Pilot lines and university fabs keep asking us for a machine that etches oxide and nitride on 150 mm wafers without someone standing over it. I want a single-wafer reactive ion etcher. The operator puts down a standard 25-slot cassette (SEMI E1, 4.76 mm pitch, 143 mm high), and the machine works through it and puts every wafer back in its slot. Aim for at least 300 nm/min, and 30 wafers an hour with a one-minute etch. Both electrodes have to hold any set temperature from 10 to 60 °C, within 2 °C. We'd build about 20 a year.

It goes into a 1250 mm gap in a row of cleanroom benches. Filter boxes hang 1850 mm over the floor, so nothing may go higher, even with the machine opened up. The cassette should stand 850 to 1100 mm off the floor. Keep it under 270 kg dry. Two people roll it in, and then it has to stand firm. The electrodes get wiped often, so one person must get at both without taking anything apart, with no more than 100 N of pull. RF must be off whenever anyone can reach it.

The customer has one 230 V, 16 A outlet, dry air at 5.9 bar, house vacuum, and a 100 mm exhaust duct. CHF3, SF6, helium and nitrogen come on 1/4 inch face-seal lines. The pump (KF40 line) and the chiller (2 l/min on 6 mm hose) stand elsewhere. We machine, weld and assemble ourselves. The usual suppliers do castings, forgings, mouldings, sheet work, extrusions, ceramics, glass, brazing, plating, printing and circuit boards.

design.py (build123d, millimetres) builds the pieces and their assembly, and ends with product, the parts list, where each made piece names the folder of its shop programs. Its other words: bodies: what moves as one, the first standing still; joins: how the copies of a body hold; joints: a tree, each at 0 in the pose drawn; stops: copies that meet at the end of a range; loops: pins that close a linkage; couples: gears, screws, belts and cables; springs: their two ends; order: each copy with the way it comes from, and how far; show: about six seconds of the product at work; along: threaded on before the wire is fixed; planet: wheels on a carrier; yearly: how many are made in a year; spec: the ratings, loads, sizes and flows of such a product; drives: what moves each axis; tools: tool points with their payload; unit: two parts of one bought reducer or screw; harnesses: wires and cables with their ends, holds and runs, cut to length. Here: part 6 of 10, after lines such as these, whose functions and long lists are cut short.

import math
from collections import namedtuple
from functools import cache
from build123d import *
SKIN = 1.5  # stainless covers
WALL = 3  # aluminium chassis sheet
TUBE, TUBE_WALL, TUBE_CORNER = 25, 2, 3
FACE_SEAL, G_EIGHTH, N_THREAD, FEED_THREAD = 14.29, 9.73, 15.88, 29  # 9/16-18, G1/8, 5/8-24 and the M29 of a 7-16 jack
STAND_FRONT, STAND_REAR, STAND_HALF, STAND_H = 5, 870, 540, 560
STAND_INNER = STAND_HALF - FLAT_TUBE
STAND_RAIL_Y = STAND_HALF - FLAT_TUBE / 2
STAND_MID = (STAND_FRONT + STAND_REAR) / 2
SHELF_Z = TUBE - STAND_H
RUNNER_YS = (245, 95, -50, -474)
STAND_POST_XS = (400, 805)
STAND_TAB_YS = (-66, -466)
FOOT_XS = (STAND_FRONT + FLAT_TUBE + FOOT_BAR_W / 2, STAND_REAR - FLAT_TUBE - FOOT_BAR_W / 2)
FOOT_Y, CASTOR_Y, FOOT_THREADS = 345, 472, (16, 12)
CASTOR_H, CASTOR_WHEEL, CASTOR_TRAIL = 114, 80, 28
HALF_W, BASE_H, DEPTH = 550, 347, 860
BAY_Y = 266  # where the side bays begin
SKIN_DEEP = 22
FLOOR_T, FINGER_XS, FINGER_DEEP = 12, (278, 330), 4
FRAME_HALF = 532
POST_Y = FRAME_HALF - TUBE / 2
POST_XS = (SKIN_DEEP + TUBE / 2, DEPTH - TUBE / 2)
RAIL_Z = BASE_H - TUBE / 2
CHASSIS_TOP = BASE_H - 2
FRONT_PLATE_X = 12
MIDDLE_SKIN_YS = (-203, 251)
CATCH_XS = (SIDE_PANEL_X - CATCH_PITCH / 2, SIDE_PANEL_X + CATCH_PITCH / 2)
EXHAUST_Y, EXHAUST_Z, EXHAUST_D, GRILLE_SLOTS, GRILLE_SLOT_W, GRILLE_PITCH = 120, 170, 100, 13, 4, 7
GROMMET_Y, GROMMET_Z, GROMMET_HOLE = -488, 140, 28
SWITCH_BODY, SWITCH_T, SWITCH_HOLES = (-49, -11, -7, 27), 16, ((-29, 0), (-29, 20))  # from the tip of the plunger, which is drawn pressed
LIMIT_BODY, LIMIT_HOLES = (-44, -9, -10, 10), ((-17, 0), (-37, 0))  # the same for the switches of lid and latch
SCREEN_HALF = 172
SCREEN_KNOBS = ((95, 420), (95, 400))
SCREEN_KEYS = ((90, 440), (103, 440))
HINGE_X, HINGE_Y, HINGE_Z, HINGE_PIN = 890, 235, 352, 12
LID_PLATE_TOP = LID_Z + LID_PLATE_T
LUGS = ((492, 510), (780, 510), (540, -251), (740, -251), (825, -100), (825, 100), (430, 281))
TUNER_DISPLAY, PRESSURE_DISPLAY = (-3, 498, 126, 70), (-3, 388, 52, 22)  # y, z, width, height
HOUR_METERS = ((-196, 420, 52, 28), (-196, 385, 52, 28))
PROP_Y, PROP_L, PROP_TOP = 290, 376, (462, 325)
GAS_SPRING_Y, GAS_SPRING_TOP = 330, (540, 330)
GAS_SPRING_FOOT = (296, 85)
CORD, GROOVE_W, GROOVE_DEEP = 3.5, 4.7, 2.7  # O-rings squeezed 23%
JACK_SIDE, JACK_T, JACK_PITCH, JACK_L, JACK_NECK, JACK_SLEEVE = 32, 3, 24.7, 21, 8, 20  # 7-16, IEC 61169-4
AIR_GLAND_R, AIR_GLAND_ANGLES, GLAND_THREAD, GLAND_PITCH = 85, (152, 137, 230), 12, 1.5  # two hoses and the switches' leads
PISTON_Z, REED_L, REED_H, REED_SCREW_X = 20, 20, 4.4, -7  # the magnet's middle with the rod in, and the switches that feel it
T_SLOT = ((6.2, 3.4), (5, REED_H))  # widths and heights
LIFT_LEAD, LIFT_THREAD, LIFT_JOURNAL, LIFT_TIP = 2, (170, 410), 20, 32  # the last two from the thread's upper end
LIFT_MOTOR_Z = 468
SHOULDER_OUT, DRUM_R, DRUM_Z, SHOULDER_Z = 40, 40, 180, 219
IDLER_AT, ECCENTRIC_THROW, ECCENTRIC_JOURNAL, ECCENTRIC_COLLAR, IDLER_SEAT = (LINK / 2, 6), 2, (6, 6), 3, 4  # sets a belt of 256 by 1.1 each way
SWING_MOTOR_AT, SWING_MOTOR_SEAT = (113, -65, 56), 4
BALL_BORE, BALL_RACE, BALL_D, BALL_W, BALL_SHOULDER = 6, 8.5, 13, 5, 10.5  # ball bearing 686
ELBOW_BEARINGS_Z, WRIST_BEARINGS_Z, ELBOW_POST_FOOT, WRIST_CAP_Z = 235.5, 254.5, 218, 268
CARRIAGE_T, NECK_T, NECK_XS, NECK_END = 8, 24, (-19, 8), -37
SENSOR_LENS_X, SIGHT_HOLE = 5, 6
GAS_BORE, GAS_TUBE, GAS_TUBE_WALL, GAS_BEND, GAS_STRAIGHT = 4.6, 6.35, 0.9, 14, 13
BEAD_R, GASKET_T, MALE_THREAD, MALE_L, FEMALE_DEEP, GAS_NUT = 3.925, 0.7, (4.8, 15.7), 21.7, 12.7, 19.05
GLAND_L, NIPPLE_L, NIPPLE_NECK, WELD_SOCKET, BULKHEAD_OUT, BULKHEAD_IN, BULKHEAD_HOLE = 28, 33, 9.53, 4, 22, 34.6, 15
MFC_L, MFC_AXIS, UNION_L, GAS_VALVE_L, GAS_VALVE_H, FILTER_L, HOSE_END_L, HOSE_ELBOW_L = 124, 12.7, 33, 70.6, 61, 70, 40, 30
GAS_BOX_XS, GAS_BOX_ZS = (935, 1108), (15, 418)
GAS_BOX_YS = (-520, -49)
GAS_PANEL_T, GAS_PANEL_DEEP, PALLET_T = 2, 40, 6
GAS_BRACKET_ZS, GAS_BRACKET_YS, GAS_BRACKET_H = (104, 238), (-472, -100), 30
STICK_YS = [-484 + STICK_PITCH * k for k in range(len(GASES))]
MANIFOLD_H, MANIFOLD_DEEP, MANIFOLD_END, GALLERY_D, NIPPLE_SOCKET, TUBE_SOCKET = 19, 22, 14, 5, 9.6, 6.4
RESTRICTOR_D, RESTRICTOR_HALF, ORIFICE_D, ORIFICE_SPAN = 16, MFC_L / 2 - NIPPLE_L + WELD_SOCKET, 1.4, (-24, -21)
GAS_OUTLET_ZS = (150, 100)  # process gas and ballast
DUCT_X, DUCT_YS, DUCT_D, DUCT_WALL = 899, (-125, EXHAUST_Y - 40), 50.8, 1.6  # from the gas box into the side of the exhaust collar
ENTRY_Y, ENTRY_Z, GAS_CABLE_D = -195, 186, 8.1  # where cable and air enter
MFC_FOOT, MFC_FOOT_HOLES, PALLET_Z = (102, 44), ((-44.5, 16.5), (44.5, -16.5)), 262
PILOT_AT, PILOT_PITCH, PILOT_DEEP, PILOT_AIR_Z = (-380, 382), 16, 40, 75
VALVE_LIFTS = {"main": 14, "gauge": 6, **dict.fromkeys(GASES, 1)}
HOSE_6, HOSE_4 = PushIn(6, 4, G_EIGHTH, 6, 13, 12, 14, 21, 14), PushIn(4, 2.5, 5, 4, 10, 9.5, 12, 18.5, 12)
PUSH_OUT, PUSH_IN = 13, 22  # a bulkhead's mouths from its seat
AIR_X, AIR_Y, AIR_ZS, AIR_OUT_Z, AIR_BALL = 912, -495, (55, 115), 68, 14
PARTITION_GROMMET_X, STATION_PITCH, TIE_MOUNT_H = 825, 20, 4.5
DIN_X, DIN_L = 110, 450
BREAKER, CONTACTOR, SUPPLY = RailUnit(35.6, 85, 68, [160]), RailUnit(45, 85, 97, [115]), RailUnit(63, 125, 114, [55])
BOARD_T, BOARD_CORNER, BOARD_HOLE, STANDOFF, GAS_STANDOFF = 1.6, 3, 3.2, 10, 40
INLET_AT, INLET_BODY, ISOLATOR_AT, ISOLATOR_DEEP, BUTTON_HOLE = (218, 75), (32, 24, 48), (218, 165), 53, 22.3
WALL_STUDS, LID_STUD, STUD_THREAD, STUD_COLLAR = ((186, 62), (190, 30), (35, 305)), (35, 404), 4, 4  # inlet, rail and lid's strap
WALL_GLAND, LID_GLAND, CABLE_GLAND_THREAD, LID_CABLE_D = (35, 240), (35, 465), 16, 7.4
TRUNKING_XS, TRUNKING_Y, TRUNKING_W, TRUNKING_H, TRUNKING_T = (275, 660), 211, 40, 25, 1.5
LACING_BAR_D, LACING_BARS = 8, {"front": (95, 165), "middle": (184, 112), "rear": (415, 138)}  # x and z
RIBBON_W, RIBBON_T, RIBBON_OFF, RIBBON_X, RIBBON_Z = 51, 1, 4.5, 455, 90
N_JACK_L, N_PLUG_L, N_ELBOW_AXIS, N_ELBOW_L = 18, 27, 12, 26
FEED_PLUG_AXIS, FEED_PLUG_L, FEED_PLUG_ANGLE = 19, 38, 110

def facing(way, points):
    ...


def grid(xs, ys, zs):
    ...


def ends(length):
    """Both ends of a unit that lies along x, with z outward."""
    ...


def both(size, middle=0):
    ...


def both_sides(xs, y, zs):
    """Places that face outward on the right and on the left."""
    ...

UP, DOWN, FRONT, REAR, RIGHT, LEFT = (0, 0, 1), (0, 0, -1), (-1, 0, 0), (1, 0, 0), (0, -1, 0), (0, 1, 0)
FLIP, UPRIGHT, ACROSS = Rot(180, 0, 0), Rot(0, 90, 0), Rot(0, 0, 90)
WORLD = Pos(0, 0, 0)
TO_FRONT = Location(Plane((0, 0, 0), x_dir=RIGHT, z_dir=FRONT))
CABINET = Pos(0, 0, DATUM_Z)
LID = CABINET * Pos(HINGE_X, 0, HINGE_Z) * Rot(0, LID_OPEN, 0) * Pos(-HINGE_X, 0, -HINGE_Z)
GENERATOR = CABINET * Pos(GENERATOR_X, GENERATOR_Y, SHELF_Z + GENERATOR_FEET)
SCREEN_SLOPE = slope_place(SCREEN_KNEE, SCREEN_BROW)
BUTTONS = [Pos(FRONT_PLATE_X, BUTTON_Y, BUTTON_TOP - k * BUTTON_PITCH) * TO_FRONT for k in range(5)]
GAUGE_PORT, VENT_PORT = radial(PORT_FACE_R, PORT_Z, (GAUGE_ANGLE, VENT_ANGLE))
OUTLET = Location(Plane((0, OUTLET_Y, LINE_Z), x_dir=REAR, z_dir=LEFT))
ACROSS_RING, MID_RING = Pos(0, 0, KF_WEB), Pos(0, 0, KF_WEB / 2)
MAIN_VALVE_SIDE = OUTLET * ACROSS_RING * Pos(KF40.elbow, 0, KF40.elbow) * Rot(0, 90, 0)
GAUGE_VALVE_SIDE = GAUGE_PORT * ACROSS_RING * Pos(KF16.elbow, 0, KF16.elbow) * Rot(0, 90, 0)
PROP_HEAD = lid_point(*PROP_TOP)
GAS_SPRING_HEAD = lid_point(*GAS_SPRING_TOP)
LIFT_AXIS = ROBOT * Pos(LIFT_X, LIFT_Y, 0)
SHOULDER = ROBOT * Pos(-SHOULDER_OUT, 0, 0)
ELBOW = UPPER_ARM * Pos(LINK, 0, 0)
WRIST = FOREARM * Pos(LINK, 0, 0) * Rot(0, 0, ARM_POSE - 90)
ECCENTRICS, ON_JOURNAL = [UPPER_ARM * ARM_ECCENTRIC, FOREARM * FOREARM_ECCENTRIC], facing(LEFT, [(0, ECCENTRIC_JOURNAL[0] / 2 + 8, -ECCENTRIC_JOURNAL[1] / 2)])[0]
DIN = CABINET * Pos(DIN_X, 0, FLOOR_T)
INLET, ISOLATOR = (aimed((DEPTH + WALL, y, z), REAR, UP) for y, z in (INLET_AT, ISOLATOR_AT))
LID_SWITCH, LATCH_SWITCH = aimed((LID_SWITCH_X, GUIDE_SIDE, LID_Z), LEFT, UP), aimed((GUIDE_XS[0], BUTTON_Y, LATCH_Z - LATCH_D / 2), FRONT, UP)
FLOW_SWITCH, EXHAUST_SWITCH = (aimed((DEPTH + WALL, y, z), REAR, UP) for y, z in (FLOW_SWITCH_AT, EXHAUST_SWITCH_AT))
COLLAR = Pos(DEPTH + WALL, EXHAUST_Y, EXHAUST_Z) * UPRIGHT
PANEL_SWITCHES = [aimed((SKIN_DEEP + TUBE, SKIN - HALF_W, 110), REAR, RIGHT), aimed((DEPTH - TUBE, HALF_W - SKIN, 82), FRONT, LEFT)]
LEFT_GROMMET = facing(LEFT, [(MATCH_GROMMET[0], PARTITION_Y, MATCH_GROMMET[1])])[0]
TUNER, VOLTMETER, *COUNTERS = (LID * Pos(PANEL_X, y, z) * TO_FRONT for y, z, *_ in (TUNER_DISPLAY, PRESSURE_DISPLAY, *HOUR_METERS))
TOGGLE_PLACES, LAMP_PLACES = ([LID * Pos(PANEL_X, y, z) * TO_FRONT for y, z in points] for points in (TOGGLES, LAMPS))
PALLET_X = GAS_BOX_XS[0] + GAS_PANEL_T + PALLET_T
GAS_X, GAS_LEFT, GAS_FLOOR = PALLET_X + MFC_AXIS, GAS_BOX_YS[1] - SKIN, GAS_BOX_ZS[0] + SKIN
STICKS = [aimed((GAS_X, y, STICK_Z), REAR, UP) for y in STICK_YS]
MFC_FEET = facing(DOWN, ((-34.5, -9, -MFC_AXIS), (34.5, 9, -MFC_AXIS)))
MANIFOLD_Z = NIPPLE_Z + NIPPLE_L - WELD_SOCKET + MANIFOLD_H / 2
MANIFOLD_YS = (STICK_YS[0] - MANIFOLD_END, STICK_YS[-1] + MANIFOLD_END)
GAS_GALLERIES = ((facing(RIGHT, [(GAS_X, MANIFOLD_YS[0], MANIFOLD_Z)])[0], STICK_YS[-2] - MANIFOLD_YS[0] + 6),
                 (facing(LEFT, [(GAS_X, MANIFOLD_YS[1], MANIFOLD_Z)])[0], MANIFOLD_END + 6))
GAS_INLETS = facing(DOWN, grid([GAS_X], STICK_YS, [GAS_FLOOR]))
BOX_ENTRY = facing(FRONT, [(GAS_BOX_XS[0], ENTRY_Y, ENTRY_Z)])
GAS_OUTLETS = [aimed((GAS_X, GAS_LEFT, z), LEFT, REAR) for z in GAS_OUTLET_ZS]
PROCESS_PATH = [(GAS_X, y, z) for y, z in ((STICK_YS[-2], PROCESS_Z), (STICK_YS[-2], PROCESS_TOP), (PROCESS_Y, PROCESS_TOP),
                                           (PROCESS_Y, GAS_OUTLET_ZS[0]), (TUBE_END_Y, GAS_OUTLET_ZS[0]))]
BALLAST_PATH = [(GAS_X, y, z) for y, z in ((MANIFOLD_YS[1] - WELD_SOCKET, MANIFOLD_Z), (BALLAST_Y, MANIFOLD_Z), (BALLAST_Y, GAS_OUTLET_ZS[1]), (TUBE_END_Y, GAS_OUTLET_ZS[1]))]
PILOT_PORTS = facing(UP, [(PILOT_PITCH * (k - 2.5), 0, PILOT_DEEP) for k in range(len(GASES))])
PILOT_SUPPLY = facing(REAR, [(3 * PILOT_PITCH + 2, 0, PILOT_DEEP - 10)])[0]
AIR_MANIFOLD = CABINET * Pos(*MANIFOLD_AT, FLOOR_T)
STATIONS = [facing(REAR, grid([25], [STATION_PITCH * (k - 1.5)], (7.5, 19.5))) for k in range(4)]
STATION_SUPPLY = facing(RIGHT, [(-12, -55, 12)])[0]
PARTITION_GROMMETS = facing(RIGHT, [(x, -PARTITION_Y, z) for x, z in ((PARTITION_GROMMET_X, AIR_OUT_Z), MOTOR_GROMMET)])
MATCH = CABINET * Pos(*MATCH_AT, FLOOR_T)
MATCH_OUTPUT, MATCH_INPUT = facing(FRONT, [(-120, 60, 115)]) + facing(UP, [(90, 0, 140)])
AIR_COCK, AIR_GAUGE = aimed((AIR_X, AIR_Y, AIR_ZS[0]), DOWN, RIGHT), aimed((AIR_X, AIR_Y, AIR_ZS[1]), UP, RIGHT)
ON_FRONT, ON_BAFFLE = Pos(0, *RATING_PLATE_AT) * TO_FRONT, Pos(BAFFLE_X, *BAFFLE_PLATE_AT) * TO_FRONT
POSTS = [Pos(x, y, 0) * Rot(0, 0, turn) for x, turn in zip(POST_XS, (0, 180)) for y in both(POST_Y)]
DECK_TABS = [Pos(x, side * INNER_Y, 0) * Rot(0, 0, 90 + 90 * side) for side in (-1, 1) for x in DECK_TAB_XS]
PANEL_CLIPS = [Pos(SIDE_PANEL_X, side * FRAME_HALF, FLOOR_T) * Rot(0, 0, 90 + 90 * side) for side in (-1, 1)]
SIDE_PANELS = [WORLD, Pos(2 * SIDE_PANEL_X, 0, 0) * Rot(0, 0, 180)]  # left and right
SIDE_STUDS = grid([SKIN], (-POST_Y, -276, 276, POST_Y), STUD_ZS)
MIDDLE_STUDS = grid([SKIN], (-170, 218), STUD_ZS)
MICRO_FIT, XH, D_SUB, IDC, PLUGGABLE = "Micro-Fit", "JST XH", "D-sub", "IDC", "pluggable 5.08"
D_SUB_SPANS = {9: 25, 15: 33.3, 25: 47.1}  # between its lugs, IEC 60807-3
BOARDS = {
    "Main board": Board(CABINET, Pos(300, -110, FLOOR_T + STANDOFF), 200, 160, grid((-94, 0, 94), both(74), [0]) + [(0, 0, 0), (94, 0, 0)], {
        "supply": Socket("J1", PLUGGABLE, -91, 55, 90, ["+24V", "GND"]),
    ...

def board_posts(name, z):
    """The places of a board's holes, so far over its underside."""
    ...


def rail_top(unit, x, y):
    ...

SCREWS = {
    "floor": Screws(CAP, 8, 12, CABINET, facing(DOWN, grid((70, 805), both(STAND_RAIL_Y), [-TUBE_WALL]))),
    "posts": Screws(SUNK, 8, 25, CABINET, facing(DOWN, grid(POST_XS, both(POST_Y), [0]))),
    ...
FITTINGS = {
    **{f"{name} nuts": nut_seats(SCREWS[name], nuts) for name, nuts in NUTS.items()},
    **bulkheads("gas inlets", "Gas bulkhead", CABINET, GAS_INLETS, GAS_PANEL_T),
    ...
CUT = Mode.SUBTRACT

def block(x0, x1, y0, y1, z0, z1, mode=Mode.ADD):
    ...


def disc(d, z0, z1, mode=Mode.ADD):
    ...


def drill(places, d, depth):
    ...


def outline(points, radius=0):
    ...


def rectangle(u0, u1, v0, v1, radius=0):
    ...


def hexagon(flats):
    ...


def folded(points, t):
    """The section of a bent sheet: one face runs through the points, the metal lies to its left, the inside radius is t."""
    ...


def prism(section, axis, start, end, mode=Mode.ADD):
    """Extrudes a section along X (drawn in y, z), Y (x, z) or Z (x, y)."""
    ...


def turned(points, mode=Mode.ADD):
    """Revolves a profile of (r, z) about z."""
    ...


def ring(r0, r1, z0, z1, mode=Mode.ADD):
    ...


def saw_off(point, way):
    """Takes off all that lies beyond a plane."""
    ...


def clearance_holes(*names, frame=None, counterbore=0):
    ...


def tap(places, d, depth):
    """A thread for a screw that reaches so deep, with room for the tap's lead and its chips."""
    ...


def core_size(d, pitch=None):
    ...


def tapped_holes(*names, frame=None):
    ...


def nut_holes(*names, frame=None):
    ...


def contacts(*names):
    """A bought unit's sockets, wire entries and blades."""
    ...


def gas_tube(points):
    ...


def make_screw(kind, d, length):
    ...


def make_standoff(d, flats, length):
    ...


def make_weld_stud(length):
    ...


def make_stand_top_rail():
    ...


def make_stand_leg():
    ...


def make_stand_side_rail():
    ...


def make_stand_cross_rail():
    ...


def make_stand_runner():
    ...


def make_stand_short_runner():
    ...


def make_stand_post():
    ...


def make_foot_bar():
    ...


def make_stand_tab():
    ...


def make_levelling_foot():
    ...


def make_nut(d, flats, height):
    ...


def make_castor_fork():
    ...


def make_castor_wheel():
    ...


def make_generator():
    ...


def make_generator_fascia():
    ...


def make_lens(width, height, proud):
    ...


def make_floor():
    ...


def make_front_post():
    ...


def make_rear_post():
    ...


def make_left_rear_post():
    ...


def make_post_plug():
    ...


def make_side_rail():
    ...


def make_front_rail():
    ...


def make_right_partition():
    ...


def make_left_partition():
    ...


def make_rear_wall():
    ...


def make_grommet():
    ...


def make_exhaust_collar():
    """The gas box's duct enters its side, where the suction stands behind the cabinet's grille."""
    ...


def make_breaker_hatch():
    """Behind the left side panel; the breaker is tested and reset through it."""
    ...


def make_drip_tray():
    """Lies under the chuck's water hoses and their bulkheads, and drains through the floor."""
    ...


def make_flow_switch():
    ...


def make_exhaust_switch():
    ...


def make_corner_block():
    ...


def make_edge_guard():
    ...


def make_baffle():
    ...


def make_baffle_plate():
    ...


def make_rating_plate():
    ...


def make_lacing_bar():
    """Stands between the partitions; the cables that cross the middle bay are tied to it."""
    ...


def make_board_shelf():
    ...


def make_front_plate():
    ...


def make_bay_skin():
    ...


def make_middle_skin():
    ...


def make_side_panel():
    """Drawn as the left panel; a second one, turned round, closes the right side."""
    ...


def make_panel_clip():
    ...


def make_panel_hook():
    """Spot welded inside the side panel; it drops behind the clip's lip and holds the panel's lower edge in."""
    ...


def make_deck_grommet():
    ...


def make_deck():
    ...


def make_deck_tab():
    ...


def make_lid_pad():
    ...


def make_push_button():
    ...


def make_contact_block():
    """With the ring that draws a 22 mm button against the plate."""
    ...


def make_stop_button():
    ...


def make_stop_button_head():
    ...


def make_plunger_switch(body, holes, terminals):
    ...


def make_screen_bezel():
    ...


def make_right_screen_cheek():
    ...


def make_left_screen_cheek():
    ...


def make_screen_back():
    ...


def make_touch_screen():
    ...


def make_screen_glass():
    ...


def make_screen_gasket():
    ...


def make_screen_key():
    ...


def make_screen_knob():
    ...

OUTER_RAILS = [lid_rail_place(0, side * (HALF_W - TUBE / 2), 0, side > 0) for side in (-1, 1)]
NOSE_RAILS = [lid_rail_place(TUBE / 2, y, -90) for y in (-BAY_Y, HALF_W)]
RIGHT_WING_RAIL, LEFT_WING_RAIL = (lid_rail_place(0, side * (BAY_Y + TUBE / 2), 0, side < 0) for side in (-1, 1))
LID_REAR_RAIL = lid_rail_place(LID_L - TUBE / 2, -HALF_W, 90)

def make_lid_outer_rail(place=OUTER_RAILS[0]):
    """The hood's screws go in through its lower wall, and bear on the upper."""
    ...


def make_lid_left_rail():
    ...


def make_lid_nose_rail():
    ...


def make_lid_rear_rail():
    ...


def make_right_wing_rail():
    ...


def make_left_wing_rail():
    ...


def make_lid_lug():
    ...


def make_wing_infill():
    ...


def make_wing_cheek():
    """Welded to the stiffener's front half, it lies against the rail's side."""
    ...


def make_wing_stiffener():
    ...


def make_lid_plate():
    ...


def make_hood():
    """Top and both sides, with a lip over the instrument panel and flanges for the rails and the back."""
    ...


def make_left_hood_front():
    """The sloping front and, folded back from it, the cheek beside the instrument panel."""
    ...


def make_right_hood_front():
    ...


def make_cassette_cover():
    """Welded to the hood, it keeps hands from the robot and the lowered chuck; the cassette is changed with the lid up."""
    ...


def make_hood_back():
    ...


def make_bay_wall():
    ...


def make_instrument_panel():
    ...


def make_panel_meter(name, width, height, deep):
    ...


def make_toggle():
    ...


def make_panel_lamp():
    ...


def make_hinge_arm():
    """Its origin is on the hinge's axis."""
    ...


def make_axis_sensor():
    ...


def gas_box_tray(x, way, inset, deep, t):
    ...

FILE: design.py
def make_gas_panel():
    with BuildPart() as part:
        gas_box_tray(GAS_BOX_XS[0], REAR, SKIN, GAS_PANEL_DEEP, GAS_PANEL_T)
        drill(GAS_INLETS + GAS_OUTLETS, BULKHEAD_HOLE, GAS_PANEL_T)
        drill(FITTINGS["box air"].places + FITTINGS["exhaust tap"].places, HOSE_4.bulkhead + 0.5, GAS_PANEL_T)
        drill(BOX_ENTRY, CABLE_GLAND_THREAD + 0.5, GAS_PANEL_T)
        drill(facing(FRONT, [(GAS_BOX_XS[0], DUCT_YS[0], EXHAUST_Z)]), DUCT_D - 2 * DUCT_WALL, GAS_PANEL_T)
        clearance_holes("gas panel")
        nut_holes("gas cover top", "gas cover bottom", "gas pallet", "controller feet")
        drill(board_posts("Gas board", -GAS_STANDOFF), 3, GAS_PANEL_T)
    return part.part


def make_gas_cover():
    """It slides on past the bulkheads; the exhaust draws air in through the slots in its floor."""
    notch = (GAS_BOX_XS[0] - 10, GAS_X + 14)
    with BuildPart() as part:
        gas_box_tray(GAS_BOX_XS[1], FRONT, 0, GAS_BOX_XS[1] - GAS_BOX_XS[0], SKIN)
        prism(rectangle(*notch, STICK_YS[0] - 14, STICK_YS[-1] + 14, 5), "Z", GAS_BOX_ZS[0], GAS_FLOOR, CUT)
        prism(rectangle(*notch, GAS_OUTLET_ZS[1] - 14, GAS_OUTLET_ZS[0] + 14, 5), "Y", GAS_LEFT, GAS_BOX_YS[1], CUT)
        for y in STICK_YS:
            prism(rectangle(GAS_X + 45, GAS_X + 105, *both(3, y), 2.5), "Z", GAS_BOX_ZS[0], GAS_FLOOR, CUT)
        clearance_holes("gas cover top", "gas cover bottom")
    return part.part


def make_gas_bracket():
    x0, x1 = DEPTH + WALL, GAS_BOX_XS[0]
    with BuildPart() as part:
        prism(folded(((x1, 0), (x1, GAS_BRACKET_H), (x0, GAS_BRACKET_H), (x0, 0)), WALL), "Y", *GAS_BRACKET_YS)
        nut_holes("gas brackets", "gas panel", frame=CABINET * Pos(0, 0, GAS_BRACKET_ZS[0]))
    return part.part


def mitred_duct(length):
    """It runs along z from the duct's corner, whose other leg lies along x."""
    with BuildPart() as part:
        ring(DUCT_D / 2 - DUCT_WALL, DUCT_D / 2, -DUCT_D, length)
        saw_off((0, 0, 0), (1, 0, -1))
    return part.part


def make_gas_duct():
    """Joins the gas box to the exhaust collar."""
    return mitred_duct(DUCT_YS[1] - DUCT_YS[0])


def make_duct_stub():
    return mitred_duct(GAS_BOX_XS[0] - DUCT_X)


def make_controller_foot():
    """Comes out with its flow controller, by two screws from the open side of the box."""
    with BuildPart() as part:
        prism(rectangle(*both(MFC_FOOT[0] / 2), *both(MFC_FOOT[1] / 2), 4), "Z", -MFC_AXIS - PALLET_T, -MFC_AXIS)
        clearance_holes("flow controllers", "controller feet", frame=CABINET * STICKS[1])
    return part.part


def make_gas_pallet():
    with BuildPart() as part:
        prism(rectangle(STICK_YS[0] - 20, STICK_YS[-1] + 20, PALLET_Z, PILOT_AT[1] + 13, 5), "X", PALLET_X - PALLET_T, PALLET_X)
        clearance_holes("gas pallet", "gas manifold")
        tapped_holes("pilot manifold", frame=CABINET)
    return part.part


def make_gas_manifold():
    """One gallery gathers the vent nitrogen and the four process gases; the ballast turns through a passage of its own."""
    inlets = facing(DOWN, grid([GAS_X], STICK_YS, [MANIFOLD_Z - MANIFOLD_H / 2]))
    process = facing(UP, [(GAS_X, STICK_YS[-2], MANIFOLD_Z + MANIFOLD_H / 2)])
    with BuildPart() as part:
        block(PALLET_X, PALLET_X + MANIFOLD_DEEP, *MANIFOLD_YS, *both(MANIFOLD_H / 2, MANIFOLD_Z))
        for mouth, depth in GAS_GALLERIES:
            drill([mouth], GALLERY_D, depth)
            drill([mouth], TUBE_SOCKET, WELD_SOCKET)
        drill(inlets + process, GAS_BORE, MANIFOLD_H / 2)
        drill(inlets, NIPPLE_SOCKET, WELD_SOCKET)
        drill(process, TUBE_SOCKET, WELD_SOCKET)
        tapped_holes("gas manifold")
    return part.part


def make_manifold_plug():
    with BuildPart() as part:
        disc(GAS_TUBE, -WELD_SOCKET, 3)
    return part.part


def make_process_tube():
    return gas_tube(PROCESS_PATH)


def make_ballast_tube():
    return gas_tube(BALLAST_PATH)


def make_vent_restrictor():
    """Stands where the other sticks have their flow controller; its orifice passes 30 l/min of nitrogen at 1 bar."""
    with BuildPart() as part:
        disc(RESTRICTOR_D, *both(RESTRICTOR_HALF))
        for end, floor in zip(both(RESTRICTOR_HALF), ORIFICE_SPAN):
            disc(NIPPLE_SOCKET, *both(WELD_SOCKET, end), CUT)
            disc(GAS_BORE, end, floor, CUT)
        disc(ORIFICE_D, *ORIFICE_SPAN, CUT)
    return part.part


def make_air_block():
    """Carries the shut-off valve and the gauge, and feeds both manifolds."""
    with BuildPart() as part:
        block(DEPTH + WALL, AIR_X + 12, *both(12, AIR_Y), *AIR_ZS)
        tap([AIR_COCK, AIR_GAUGE, *FITTINGS["cabinet air"].places], G_EIGHTH, 7)
        tap(FITTINGS["pilot air"].places, HOSE_4.port, HOSE_4.stud + 1)
        drill([AIR_GAUGE], 7, AIR_ZS[1] - AIR_ZS[0])
        drill(FITTINGS["cabinet air"].places, 6.5, AIR_X - DEPTH - WALL)
        drill(FITTINGS["pilot air"].places, core_size(HOSE_4.port), 12)
        tapped_holes("air block")
    return part.part


# ---------------------------------------------------------------- gas, water and air fittings

BEAD = ((GAS_BORE / 2, -0.4), (BEAD_R - 0.6, -0.4), (BEAD_R - 0.15, 0), (BEAD_R + 0.15, 0), (BEAD_R + 0.6, -0.4))


@cache
def male_end(length=MALE_THREAD[1]):
    """A male 1/4 face-seal end; its bead lies on z = 0 and looks up."""
    with BuildPart() as part:
        turned((*BEAD, (6.1, -0.4), (6.1, -MALE_THREAD[0]), (FACE_SEAL / 2, -MALE_THREAD[0]), (FACE_SEAL / 2, -length), (GAS_BORE / 2, -length)))
    return part.part


@cache
def female_end(length):
    """A gland in its nut; the bead lies on z = 0 and looks up."""
    with BuildPart() as part:
        prism(hexagon(GAS_NUT), "Z", FEMALE_DEEP - 20.6, FEMALE_DEEP)
        disc(FACE_SEAL, -0.4, FEMALE_DEEP, CUT)
        turned((*BEAD, (BEAD[-1][0], -10), (GAS_TUBE / 2, -11), (GAS_TUBE / 2, -length), (GAS_BORE / 2, -length)))
        disc(GAS_BORE, -length, 0, CUT)
    return part.part


def make_gas_gland():
    return female_end(GLAND_L)


def make_gas_nipple(neck, length):
    """A male end with its hexagon, and a neck that is welded or screwed in."""
    with BuildPart() as part:
        add(male_end())
        prism(hexagon(15.9), "Z", -MALE_L, -MALE_THREAD[1])
        disc(neck, -length, -MALE_L)
        disc(GAS_BORE, -length, 0, CUT)
    return part.part


def make_gas_bulkhead():
    with BuildPart() as part:
        prism(hexagon(GAS_NUT), "Z", 0, BULKHEAD_OUT - MALE_THREAD[1])
        disc(GAS_BORE, 0, BULKHEAD_OUT, CUT)
        add(Pos(0, 0, BULKHEAD_OUT) * male_end())
        add(Pos(0, 0, -BULKHEAD_IN) * FLIP * male_end(BULKHEAD_IN))
    return part.part


def make_flow_controller():
    with BuildPart() as part:
        block(*both(40), *both(14.25), -MFC_AXIS, 128 - MFC_AXIS)
        prism(hexagon(GAS_NUT), "X", *both(MFC_L / 2 - MALE_THREAD[1]))
        add([end * male_end() for end in ends(MFC_L)])
        drill(ends(MFC_L)[:1], GAS_BORE, MFC_L)
        drill(MFC_FEET, 4, 8)
        contacts("flow controller")
    return part.part


def make_gas_valve():
    """Gas rises through the seat in the middle and leaves by the hole beside it."""
    inlet, outlet = ends(GAS_VALVE_L)
    with BuildPart() as part:
        block(*both(14.25), *both(14.25), -11, 11)
        disc(24, 11, 27)
        disc(34, 27, GAS_VALVE_H)
        add([end * female_end(GAS_VALVE_L / 2 - 14) for end in (inlet, outlet)])
        drill([inlet], GAS_BORE, GAS_VALVE_L / 2 + 2.5)
        drill([outlet], GAS_BORE, GAS_VALVE_L / 2 - 4.5)
        drill(grid((0, 7), [0], [5]), 4, 5)
        disc(20, 5, 9, CUT)
        disc(8.1, 9, 30 + VALVE_LIFTS["vent"], CUT)
        disc(HOSE_4.port, GAS_VALVE_H - 6, GAS_VALVE_H, CUT)
    return part.part


def make_gas_valve_stem():
    with BuildPart() as part:
        disc(8, 5, 30)
    return part.part


def make_gas_filter():
    with BuildPart() as part:
        with Locations(UPRIGHT):
            disc(21, *both(FILTER_L / 2 - 18))
        add([end * female_end(18) for end in ends(FILTER_L)])
        drill(ends(FILTER_L)[:1], GAS_BORE, FILTER_L)
    return part.part


def make_gas_union():
    with BuildPart() as part:
        add([end * female_end(UNION_L / 2) for end in ends(UNION_L)])
    return part.part


HOSE_END_MOUTH, HOSE_ELBOW_MOUTH = Pos(0, 0, HOSE_END_L), Pos(HOSE_ELBOW_L, 0, GLAND_L) * UPRIGHT


def make_gas_cap():
    with BuildPart() as part:
        prism(hexagon(GAS_NUT), "Z", -FEMALE_DEEP, 8)
        disc(FACE_SEAL, -FEMALE_DEEP, 0, CUT)
    return part.part


def make_gas_hose_end():
    with BuildPart() as part:
        add(FLIP * female_end(HOSE_END_L - 18))
        ring(GAS_BORE / 2, 6.5, HOSE_END_L - 18, HOSE_END_L)
    return part.part


def make_gas_hose_elbow():
    with BuildPart() as part:
        add(FLIP * female_end(GLAND_L - 7))
        block(*both(7), *both(7), *both(7, GLAND_L))
        with Locations(HOSE_ELBOW_MOUTH):
            disc(13, 7 - HOSE_ELBOW_L, 0)
        disc(GAS_BORE, 0, GLAND_L, CUT)
        drill([HOSE_ELBOW_MOUTH], 5, HOSE_ELBOW_L + 3)
    return part.part


def push_in(size, mouths):
    """The sockets that grip a hose."""
    drill(mouths, size.d, 2 * size.d + 3)


def elbow_mouth(size):
    return Pos(size.reach, 0, size.axis) * UPRIGHT


OUTER_MOUTH, INNER_MOUTH = Pos(0, 0, PUSH_OUT), Pos(0, 0, -PUSH_IN) * FLIP


def make_connector(size):
    with BuildPart() as part:
        disc(size.port, -size.stud, 0)
        prism(hexagon(size.flats), "Z", 0, 5)
        disc(size.body, 5, size.reach - 2.5)
        disc(size.d + 4, 5, size.reach)
        push_in(size, [(0, 0, size.reach)])
        disc(size.bore, -size.stud, size.reach, CUT)
    return part.part


def make_elbow(size, needle=False):
    with BuildPart() as part:
        disc(size.port, -size.stud, 0)
        prism(hexagon(size.flats), "Z", 0, 5)
        disc(size.body + 0.4, 5, size.axis + size.body / 2 + 0.5)
        with Locations(elbow_mouth(size)):
            disc(size.body, -size.reach, -2.5)
            disc(size.d + 4, -2.5, 0)
        if needle:
            disc(size.d + 1, size.axis, size.axis + size.body + 3)
        push_in(size, [elbow_mouth(size)])
        drill([elbow_mouth(size)], size.bore, size.reach)
        disc(size.bore + 0.4, -size.stud, size.axis + size.bore / 2 + 0.5, CUT)
    return part.part


def make_push_in_bulkhead(size):
    with BuildPart() as part:
        prism(hexagon(size.bulkhead + 3), "Z", 0, 4)
        disc(size.bulkhead, 2.5 - PUSH_IN, PUSH_OUT - 2.5)
        disc(size.d + 4, -PUSH_IN, PUSH_OUT)
        push_in(size, [OUTER_MOUTH, INNER_MOUTH])
        disc(size.bore, -PUSH_IN, PUSH_OUT, CUT)
    return part.part


def make_gland(d, size=GLAND_THREAD):
    """Closed on a hose or cable of diameter d."""
    with BuildPart() as part:
        disc(size, -8, 0)
        prism(hexagon(size + 3), "Z", 0, 4)
        turned(((0, 4), (0.6 * size, 4), (0.6 * size, 14), (size / 2 - 1, 17), (0, 17)))
        disc(size - 4, -8, 8, CUT)
        disc(d, 8, 17, CUT)
    return part.part


def make_tie_mount():
    with BuildPart() as part:
        block(*both(9.5), *both(9.5), 0, 1.5)
        block(*both(4), *both(3), 1.5, TIE_MOUNT_H)
        block(*both(2), *both(3), 1.5, TIE_MOUNT_H - 1.2, CUT)
    return part.part


def make_pilot_manifold():
    with BuildPart() as part:
        block(*both(4 * PILOT_PITCH - 2), *both(12), 0, 6.5)
        block(*both(PILOT_SUPPLY.position.X), *both(12), 0, PILOT_DEEP)
        push_in(HOSE_4, [*PILOT_PORTS, PILOT_SUPPLY])
        clearance_holes("pilot manifold")
        contacts("pilots")
    return part.part


AIR_SPINDLE = Pos(0, 0, AIR_BALL) * UPRIGHT


def make_air_cock():
    with BuildPart() as part:
        disc(G_EIGHTH, -7, 0)
        prism(hexagon(17), "Z", 0, 32)
        disc(G_EIGHTH, 24.5, 32, CUT)
        disc(5.5, -7, 32, CUT)
        with Locations(AIR_SPINDLE):
            disc(13, 6, 15)
            disc(6.1, 0, 15, CUT)
            Sphere(5.6, -65, 65, mode=CUT)
    return part.part


def make_air_cock_lever():
    with BuildPart() as part:
        with Locations(AIR_SPINDLE):
            Sphere(5.5, -65, 65)
            disc(6, 0, 20)
        prism(rectangle(*both(19), *both(5, AIR_BALL), 4), "X", 18, 27)
        drill(facing(LEFT, [(0, 6, AIR_BALL)]), 5.5, 12)
    return part.part


def make_air_plug():  # ISO 6150 B
    with BuildPart() as part:
        turned(((0, -7), (G_EIGHTH / 2, -7), (G_EIGHTH / 2, 0), (5.5, 0), (5.5, 30), (4, 32), (4, 35), (5.5, 37), (5.5, 39), (4, 41), (4, 48), (0, 48)))
        prism(hexagon(14), "Z", 18, 26)
        disc(5, -7, 48, CUT)
    return part.part


def make_air_gauge():
    with BuildPart() as part:
        disc(G_EIGHTH, -7, 0)
        block(*both(6), *both(6), 0, 14)
        with Locations(Pos(0, 0, 30) * UPRIGHT):
            disc(40, -8, 15)
            disc(35, 14, 15, CUT)
    return part.part


# ---------------------------------------------------------------- electrics

def make_din_rail():  # EN 60715, 35 x 7.5
    with BuildPart() as part:
        prism(folded(((-17.5, 6.5), (-13.5, 6.5), (-13.5, 0), (13.5, 0), (13.5, 6.5), (17.5, 6.5)), 1), "Y", *both(DIN_L / 2))
        clearance_holes("din rail", frame=DIN)
    return part.part


def make_din_device(unit, *terminals):
    """A unit that clips over the rail's edges."""
    width, length, height, _ = unit
    with BuildPart() as part:
        block(*both(length / 2), *both(width / 2), 4, 7.5 + 0.7 * height)
        block(*both(0.28 * length), *both(width / 2), 10, 7.5 + height)
        prism(outline(((-18, 4), (18, 4), (17, 6.5), (17.5, 6.5), (17.5, 7.5), (-17.5, 7.5), (-17.5, 6.5), (-17, 6.5))), "Y", *both(width / 2), CUT)
        contacts(*terminals)
    return part.part


def make_breaker():
    with BuildPart() as part:
        add(make_din_device(BREAKER, "breaker in", "breaker out"))
        with Locations(rail_top(BREAKER, 6, 0)):
            block(*both(4), *both(15), 0, 8)  # lever
    return part.part


def make_mains_inlet():
    height, width, deep = INLET_BODY
    with BuildPart() as part:
        prism(rectangle(*both(28), *both(16), 4), "Z", 0, 3)
        prism(rectangle(*both(height / 2), *both(width / 2), 2), "Z", -deep, 0)
        clearance_holes("inlet", frame=CABINET * INLET)
        contacts("mains", "inlet", "inlet earth")
    return part.part


def make_isolator():
    with BuildPart() as part:
        disc(34, -16, -WALL)
        prism(rectangle(*both(22), *both(20), 3), "Z", -ISOLATOR_DEEP, -16)
        disc(22, -15, 0, CUT)
        contacts("isolator in", "isolator out")
    return part.part


def make_isolator_handle():
    with BuildPart() as part:
        disc(22, -14, 0)  # M22 x 1
        prism(rectangle(*both(24), *both(24), 4), "Z", 0, 5)
        disc(40, 5, 14)
        prism(rectangle(*both(20), *both(5), 3), "Z", 14, 30)
        drill(facing(LEFT, [(12, 5, 22)]), 7, 10)  # for a padlock
    return part.part


def make_earth_stud():
    """Its nut stands a ring terminal's thickness off the collar."""
    with BuildPart() as part:
        disc(STUD_THREAD, -WALL - STUD_COLLAR - 1, 11)
        prism(hexagon(8), "Z", 0, STUD_COLLAR)
        prism(hexagon(7), "Z", STUD_COLLAR + 1, STUD_COLLAR + 4.2)
    return part.part


def make_trunking():
    (x0, x1), top = TRUNKING_XS, FLOOR_T + TRUNKING_H
    with BuildPart() as part:
        block(x0, x1, *both(TRUNKING_W / 2, TRUNKING_Y), FLOOR_T, top)
        block(x0, x1, *both(TRUNKING_W / 2 - TRUNKING_T, TRUNKING_Y), FLOOR_T + TRUNKING_T, top - 2, CUT)
        block(x0, x1, *both(TRUNKING_W / 2 - TRUNKING_T - 0.5, TRUNKING_Y), top - 2, top, CUT)
        with Locations(((x0 + x1) / 2, TRUNKING_Y, 0)), GridLocations(12.5, 0, 30, 1):
            block(*both(2), *both(TRUNKING_W / 2), FLOOR_T + 8, top, CUT)
        clearance_holes("trunking")
    return part.part


def make_trunking_lid():
    edge, top = TRUNKING_W / 2 - TRUNKING_T - 0.5, FLOOR_T + TRUNKING_H
    half = ((TRUNKING_W / 2, TRUNKING_T), (TRUNKING_W / 2, 0), (edge, 0), (edge, -2), (edge + 0.4, -2), (edge - 0.4, -5), (edge - 1.2, -5), (edge - 1.2, 0))
    with BuildPart() as part:
        prism(outline([(TRUNKING_Y + side * y, top + z) for side in (1, -1) for y, z in half[::side]]), "X", *TRUNKING_XS)
    return part.part


def make_ribbon_clip():
    with BuildPart() as part:
        prism(rectangle(*both(7), *both(RIBBON_W / 2 + 4), 2), "Z", 0, RIBBON_OFF + 2.5)
        block(*both(7), *both(RIBBON_W / 2 + 0.5), *both(RIBBON_T / 2, RIBBON_OFF), CUT)
    return part.part


def make_light_sensor():
    with BuildPart() as part:
        add(make_axis_sensor())
        drill(facing(DOWN, [(SENSOR_LENS_X, 0, 0)]), 5, 0.5)
    return part.part


def make_cylinder_switch():
    with BuildPart() as part:
        for width, height in T_SLOT:
            block(*both(REED_L / 2), *both(width / 2 - 0.05), 0.2, height)
        drill([(REED_SCREW_X, 0, REED_H)], 3, REED_H)  # the set screw lifts it against the slot's lips
    return part.part


def make_n_plug(elbow):
    """Its origin lies in the jack's mouth; an elbow's cable leaves along x."""
    with BuildPart() as part:
        disc(20.5, -10, 6)
        disc(14, 6, 19)
        with Locations(Pos(0, 0, N_ELBOW_AXIS) * UPRIGHT if elbow else WORLD):
            disc(7, 0, N_ELBOW_L if elbow else N_PLUG_L)
        disc(N_THREAD, -10, 0, CUT)
    return part.part


def make_computer():
    with BuildPart() as part:
        block(*both(100), *both(90), 0, 60)
        block(*both(85), *both(106), 0, 2)
        with GridLocations(0, 12, 1, 14):
            block(*both(100), *both(3), 50, 60, CUT)
        clearance_holes("computer")
        contacts("computer parallel", "computer supply", "computer touch", "computer picture")
    return part.part


def make_valve_manifold():
    with BuildPart() as part:
        block(*both(25), *both(55), 0, 27)
        with GridLocations(0, STATION_PITCH, 1, len(STATIONS)):
            block(-45, 25, *both(9), 27, 60)
        push_in(HOSE_6, [STATION_SUPPLY, *STATIONS[1]])
        push_in(HOSE_4, [*STATIONS[0], STATIONS[2][0], STATIONS[3][0]])
        clearance_holes("manifold", frame=AIR_MANIFOLD)
        contacts("valves")
    return part.part


def make_feed_plug():  # 7-16, right angle
    """Its origin lies in the jack's mouth; the cable leaves along x."""
    with BuildPart() as part:
        disc(34, -11, 8)
        disc(24, 8, 30)
        with Locations(Pos(0, 0, FEED_PLUG_AXIS) * UPRIGHT):
            disc(13, 0, FEED_PLUG_L)
        disc(FEED_THREAD, -11, 0, CUT)
    return part.part


def make_matching_network():
    with BuildPart() as part:
        block(*both(120), *both(90), 0, 140)
        block(*both(136), *both(85), 0, 2)
        with Locations(MATCH_INPUT):
            disc(N_THREAD, 0, N_JACK_L)  # N jack
        with Locations(MATCH_OUTPUT):
            disc(FEED_THREAD, 0, JACK_L)  # 7-16 jack
        clearance_holes("match", frame=MATCH)
        contacts("match")
    return part.part


def bare_board(name):
    board = BOARDS[name]
    with BuildPart() as part:
        prism(rectangle(*both(board.length / 2), *both(board.width / 2), BOARD_CORNER), "Z", 0, BOARD_T)
        drill(facing(DOWN, board.holes), BOARD_HOLE, BOARD_T)
        for socket in board.sockets.values():
            if socket.kind == D_SUB:
                with Locations(Pos(socket.x, socket.y, BOARD_T) * Rot(0, 0, socket.turn)):
                    drill(grid(both(D_SUB_SPANS[len(socket.nets)] / 2), [0], [0]), BOARD_HOLE, BOARD_T)
    return part.part


def make_main_board():
    return bare_board("Main board")


def make_interface_board():
    return bare_board("Interface board")


def make_gas_board():
    return bare_board("Gas board")


def make_panel_board():
    return bare_board("Panel board")


# ---------------------------------------------------------------- assembly

def copies(part, frame, places, turn=Rot(0, 0, 0)):
    return [frame * Location(place) * turn * part for place in places]


def screw_copies(*size):
    return [s.frame * place * make_screw(*size) for s in SCREWS.values() if s[:3] == size for place in s.places]


def fitting_copies(piece, part, turn=WORLD):
    return [f.frame * place * turn * part for f in FITTINGS.values() if f.piece == piece for place in f.places]


def rail_places(unit):
    return [DIN * Pos(0, y, 0) for y in unit.ys]


def board_place(name):
    return BOARDS[name].frame * BOARDS[name].place


def standoff_copies(length, *boards):
    return [copy for name in boards for copy in copies(make_standoff(3, 5.5, length), BOARDS[name].frame, board_posts(name, -length))]


def front_skin_place(y0, y1, height):
    return Location(Plane((0, (y0 + y1) / 2, height / 2), x_dir=LEFT, z_dir=REAR))


LEG_XS, LOW_RAIL_Z = (STAND_FRONT + TUBE / 2, STAND_REAR - TUBE / 2), SHELF_Z - TUBE / 2
CASTORS = [Pos(x, y, -STAND_H) * Rot(0, 0, 180) for x in FOOT_XS for y in both(CASTOR_Y)]
HINGES = grid([HINGE_X], both(HINGE_Y), [HINGE_Z])
STRUT_PINS = [(x, y - 5, z) for (x, z), y in ((PROP_HEAD, PROP_Y), (GAS_SPRING_HEAD, GAS_SPRING_Y), (GAS_SPRING_FOOT, GAS_SPRING_Y))]

KF40_JOINTS = [port * MID_RING for port in (OUTLET, MAIN_VALVE_SIDE)]
KF16_JOINTS = [port * MID_RING for port in (GAUGE_PORT, GAUGE_VALVE_SIDE, VENT_PORT)]
SEAL_SINK = GROOVE_DEEP / 2
GROMMETS = [CABINET * Pos(DEPTH, GROMMET_Y, GROMMET_Z) * UPRIGHT, *[CABINET * place * FLIP for place in (*PARTITION_GROMMETS, LEFT_GROMMET)],
            CABINET * Pos(DEPTH, ENTRY_Y, ENTRY_Z) * UPRIGHT]
SWING_SPAN = Vector(SWING_MOTOR_AT[:2])
LIFT_MOTOR, REACH_MOTOR = LIFT_AXIS * Pos(0, 0, LIFT_MOTOR_Z) * FLIP, SHOULDER * Pos(0, 0, SHOULDER_Z - CARRIAGE_T)
BEARINGS = [LIFT_AXIS * Pos(0, 0, z) for z in (LIFT_THREAD[0] - BALL_W, LIFT_THREAD[1], LIFT_THREAD[1] + BALL_W)]
# Elbow and wrist run on matched pairs, whose faces are ground so that clamping the rings flush preloads them.
PAIRED_BEARINGS = [frame * Pos(0, 0, z + k * BALL_W) for frame, z in ((ELBOW, ELBOW_BEARINGS_Z), (WRIST, WRIST_BEARINGS_Z)) for k in (0, 1)]
IDLERS = [place * Pos(ECCENTRIC_THROW, 0, IDLER_SEAT) for place in ECCENTRICS]

if __name__ == "__main__":
    assembly = Compound(children=[
        *copies(make_stand_leg(), CABINET, grid(LEG_XS, both(STAND_RAIL_Y), [-STAND_H / 2]), UPRIGHT),  # Stand leg
        *copies(make_stand_top_rail(), CABINET, grid([STAND_MID], both(STAND_RAIL_Y), [-TUBE / 2])),  # Stand top rail
        *copies(make_stand_side_rail(), CABINET, grid([STAND_MID], both(STAND_RAIL_Y), [LOW_RAIL_Z]) + [(STAND_MID, RUNNER_YS[0], -TUBE / 2)]),  # Stand side rail
        *copies(make_stand_cross_rail(), CABINET, grid((STAND_FRONT + TUBE, STAND_REAR - TUBE), [0], [LOW_RAIL_Z]) + [Pos(x, 0, -TUBE) * UPRIGHT for x in LEG_XS], ACROSS),  # Stand cross rail
        *copies(make_stand_runner(), CABINET, grid([STAND_MID], RUNNER_YS[:3], [LOW_RAIL_Z])),  # Stand runner
        CABINET * Pos(STAND_MID, RUNNER_YS[3], LOW_RAIL_Z) * make_stand_short_runner(),  # Stand short runner-1
        *copies(make_stand_post(), CABINET, grid(STAND_POST_XS, RUNNER_YS[:1], [-STAND_H / 2]) + [(STAND_POST_XS[0], TUBE / 2 - STAND_HALF + TUBE_CORNER, -STAND_H / 2)], UPRIGHT),  # Stand post
        *copies(make_foot_bar(), CABINET, [Pos(x, side * STAND_INNER, -STAND_H) * Rot(0, 0, 90 + 90 * side) for x in FOOT_XS for side in (-1, 1)]),  # Foot bar
        *copies(make_stand_tab(), CABINET, grid([STAND_FRONT - WALL], STAND_TAB_YS, [SHELF_Z])),  # Stand tab
        *copies(make_levelling_foot(), WORLD, grid(FOOT_XS, both(FOOT_Y), [0])),  # Levelling foot
        *copies(make_nut(16, 24, 14.8), CABINET, grid(FOOT_XS, both(FOOT_Y), [-STAND_H]), FLIP),  # Foot nut
        *copies(make_castor_fork(), CABINET, CASTORS),  # Castor fork
        *copies(make_castor_wheel(), CABINET, CASTORS, Pos(CASTOR_TRAIL, 0, CASTOR_WHEEL / 2 - CASTOR_H) * Rot(90, 0, 0)),  # Castor wheel
        GENERATOR * make_generator(),  # Generator-1
        GENERATOR * make_generator_fascia(),  # Generator fascia-1
        GENERATOR * Pos(0, 65, 166) * TO_FRONT * make_lens(55, 20, 1),  # Generator display-1
        GENERATOR * Pos(0, -8, 166) * TO_FRONT * make_lens(42, 20, 1),  # Generator small display-1
        GENERATOR * Pos(0, 120, 164) * TO_FRONT * make_lens(18, 18, 5),  # Generator blue key-1
        GENERATOR * Pos(0, 69, 99) * TO_FRONT * make_lens(18, 18, 5),  # Generator red key-1

        CABINET * make_floor(),  # Floor-1
        *copies(make_front_post(), CABINET, POSTS[:2]),  # Front post
        CABINET * POSTS[2] * make_rear_post(),  # Rear post-1
        CABINET * POSTS[3] * make_left_rear_post(),  # Left rear post-1
        *copies(make_post_plug(), CABINET, POSTS, Pos(0, 0, FLOOR_T)),  # Post plug
        *copies(make_side_rail(), CABINET, grid([0], both(POST_Y), [RAIL_Z])),  # Side rail
        CABINET * Pos(POST_XS[0], 0, RAIL_Z) * make_front_rail(),  # Front rail-1
        CABINET * make_right_partition(),  # Right partition-1
        CABINET * make_left_partition(),  # Left partition-1
        CABINET * make_rear_wall(),  # Rear wall-1
        *copies(make_grommet(), WORLD, GROMMETS),  # Grommet
        CABINET * COLLAR * make_exhaust_collar(),  # Exhaust collar-1
        CABINET * make_breaker_hatch(),  # Breaker hatch-1
        CABINET * make_drip_tray(),  # Drip tray-1
        CABINET * FLOW_SWITCH * make_flow_switch(),  # Flow switch-1
        CABINET * EXHAUST_SWITCH * make_exhaust_switch(),  # Exhaust switch-1
        *copies(make_corner_block(), CABINET, grid([DEPTH + WALL], both(POST_Y), [BASE_H])),  # Corner block
        CABINET * make_edge_guard(),  # Edge guard-1
        CABINET * make_baffle(),  # Baffle-1
        CABINET * ON_BAFFLE * make_baffle_plate(),  # Baffle plate-1
        *copies(make_lacing_bar(), CABINET, facing(LEFT, [(x, 0, z) for x, z in LACING_BARS.values()])),  # Lacing bar
        CABINET * make_board_shelf(),  # Board shelf-1
        CABINET * make_front_plate(),  # Front plate-1
        *copies(make_bay_skin(), CABINET, [front_skin_place(side * BAY_Y, side * HALF_W, BASE_H) for side in (-1, 1)]),  # Bay skin
        CABINET * front_skin_place(*MIDDLE_SKIN_YS, CHASSIS_TOP) * make_middle_skin(),  # Middle skin-1
        CABINET * ON_FRONT * make_rating_plate(),  # Rating plate-1
        *copies(make_weld_stud(SKIN_DEEP - SKIN), CABINET, SIDE_STUDS, UPRIGHT),  # Long stud
        *copies(make_weld_stud(FRONT_PLATE_X - SKIN), CABINET, MIDDLE_STUDS, UPRIGHT),  # Short stud
        *copies(make_side_panel(), CABINET, SIDE_PANELS),  # Side panel
        *copies(make_panel_hook(), CABINET, SIDE_PANELS),  # Panel hook
        *copies(make_panel_clip(), CABINET, PANEL_CLIPS),  # Panel clip
        *copies(make_standoff(4, 7, HALF_W - SKIN - FRAME_HALF), CABINET, both_sides(CATCH_XS, FRAME_HALF, [RAIL_Z])),  # Panel standoff
        CABINET * make_deck(),  # Deck-1
        CABINET * make_deck_grommet(),  # Deck grommet-1
        *copies(make_deck_tab(), CABINET, DECK_TABS),  # Deck tab
        *copies(make_lid_pad(), CABINET, grid(POST_XS[:1], both(BAY_Y + TUBE - 4), [BASE_H]), FLIP),  # Lid pad
        *copies(make_push_button(), CABINET, BUTTONS[:4]),  # Push button
        CABINET * BUTTONS[0] * Pos(0, 0, 12) * make_lens(27, 27, 3),  # Yellow lens-1
        *copies(make_lens(27, 27, 3), CABINET, BUTTONS[1::2], Pos(0, 0, 12)),  # White lens
        CABINET * BUTTONS[2] * Pos(0, 0, 12) * make_lens(27, 27, 3),  # Red lens-1
        *copies(make_contact_block(), CABINET, BUTTONS[:4]),  # Button contacts
        CABINET * BUTTONS[4] * make_contact_block(),  # Stop contacts-1
        CABINET * BUTTONS[4] * make_stop_button(),  # Stop button-1
        CABINET * BUTTONS[4] * make_stop_button_head(),  # Stop button head-1
        CABINET * LID_SWITCH * make_plunger_switch(LIMIT_BODY, LIMIT_HOLES, "limit switch"),  # Lid switch-1
        CABINET * LATCH_SWITCH * make_plunger_switch(LIMIT_BODY, LIMIT_HOLES, "limit switch"),  # Latch switch-1
        *copies(make_plunger_switch(SWITCH_BODY, SWITCH_HOLES, "switch"), CABINET, PANEL_SWITCHES),  # Panel switch

        CABINET * make_screen_bezel(),  # Screen bezel-1
        CABINET * make_right_screen_cheek(),  # Right screen cheek-1
        CABINET * make_left_screen_cheek(),  # Left screen cheek-1
        CABINET * make_screen_back(),  # Screen back-1
        CABINET * make_touch_screen(),  # Touch screen-1
        CABINET * SCREEN_SLOPE * make_screen_glass(),  # Screen glass-1
        CABINET * SCREEN_SLOPE * make_screen_gasket(),  # Screen gasket-1
        *copies(make_screen_knob(), CABINET, facing(RIGHT, [(x, -SCREEN_HALF, z) for x, z in SCREEN_KNOBS])),  # Screen knob
        *copies(make_screen_key(), CABINET, facing(RIGHT, [(x, -SCREEN_HALF, z) for x, z in SCREEN_KEYS])),  # Screen key

        OUTER_RAILS[0] * make_lid_outer_rail(),  # Lid outer rail-1
        OUTER_RAILS[1] * make_lid_left_rail(),  # Lid left rail-1
        *copies(make_lid_nose_rail(), WORLD, NOSE_RAILS),  # Lid nose rail
        LID_REAR_RAIL * make_lid_rear_rail(),  # Lid rear rail-1
        RIGHT_WING_RAIL * make_right_wing_rail(),  # Right wing rail-1
        LEFT_WING_RAIL * make_left_wing_rail(),  # Left wing rail-1
        *copies(make_lid_lug(), LID, [(x, y, LID_PLATE_TOP) for x, y in LUGS]),  # Lid lug
        LID * make_wing_infill(),  # Wing infill-1
        LID * make_wing_stiffener(),  # Wing stiffener-1
        LID * make_wing_cheek(),  # Wing cheek-1
        LID * make_lid_plate(),  # Lid plate-1
        LID * make_hood(),  # Hood-1
        LID * make_left_hood_front(),  # Left hood front-1
        LID * make_right_hood_front(),  # Right hood front-1
        LID * make_cassette_cover(),  # Cassette cover-1
        LID * make_hood_back(),  # Hood back-1
        LID * make_bay_wall(),  # Bay wall-1
        LID * make_instrument_panel(),  # Instrument panel-1
        TUNER * make_panel_meter("tuner", *TUNER_DISPLAY[2:], 60),  # Tuner display-1
        VOLTMETER * make_panel_meter("voltmeter", *PRESSURE_DISPLAY[2:], 50),  # Pressure display-1
        *copies(make_panel_meter("hour meter", *HOUR_METERS[0][2:], 35), WORLD, COUNTERS),  # Hour meter
        *copies(make_toggle(), WORLD, TOGGLE_PLACES),  # Toggle
        *copies(make_nut(6, 10, 2), WORLD, TOGGLE_PLACES),  # Toggle nut
        *copies(make_panel_lamp(), WORLD, LAMP_PLACES),  # Panel lamp

        *copies(make_hinge_arm(), LID, HINGES),  # Hinge arm
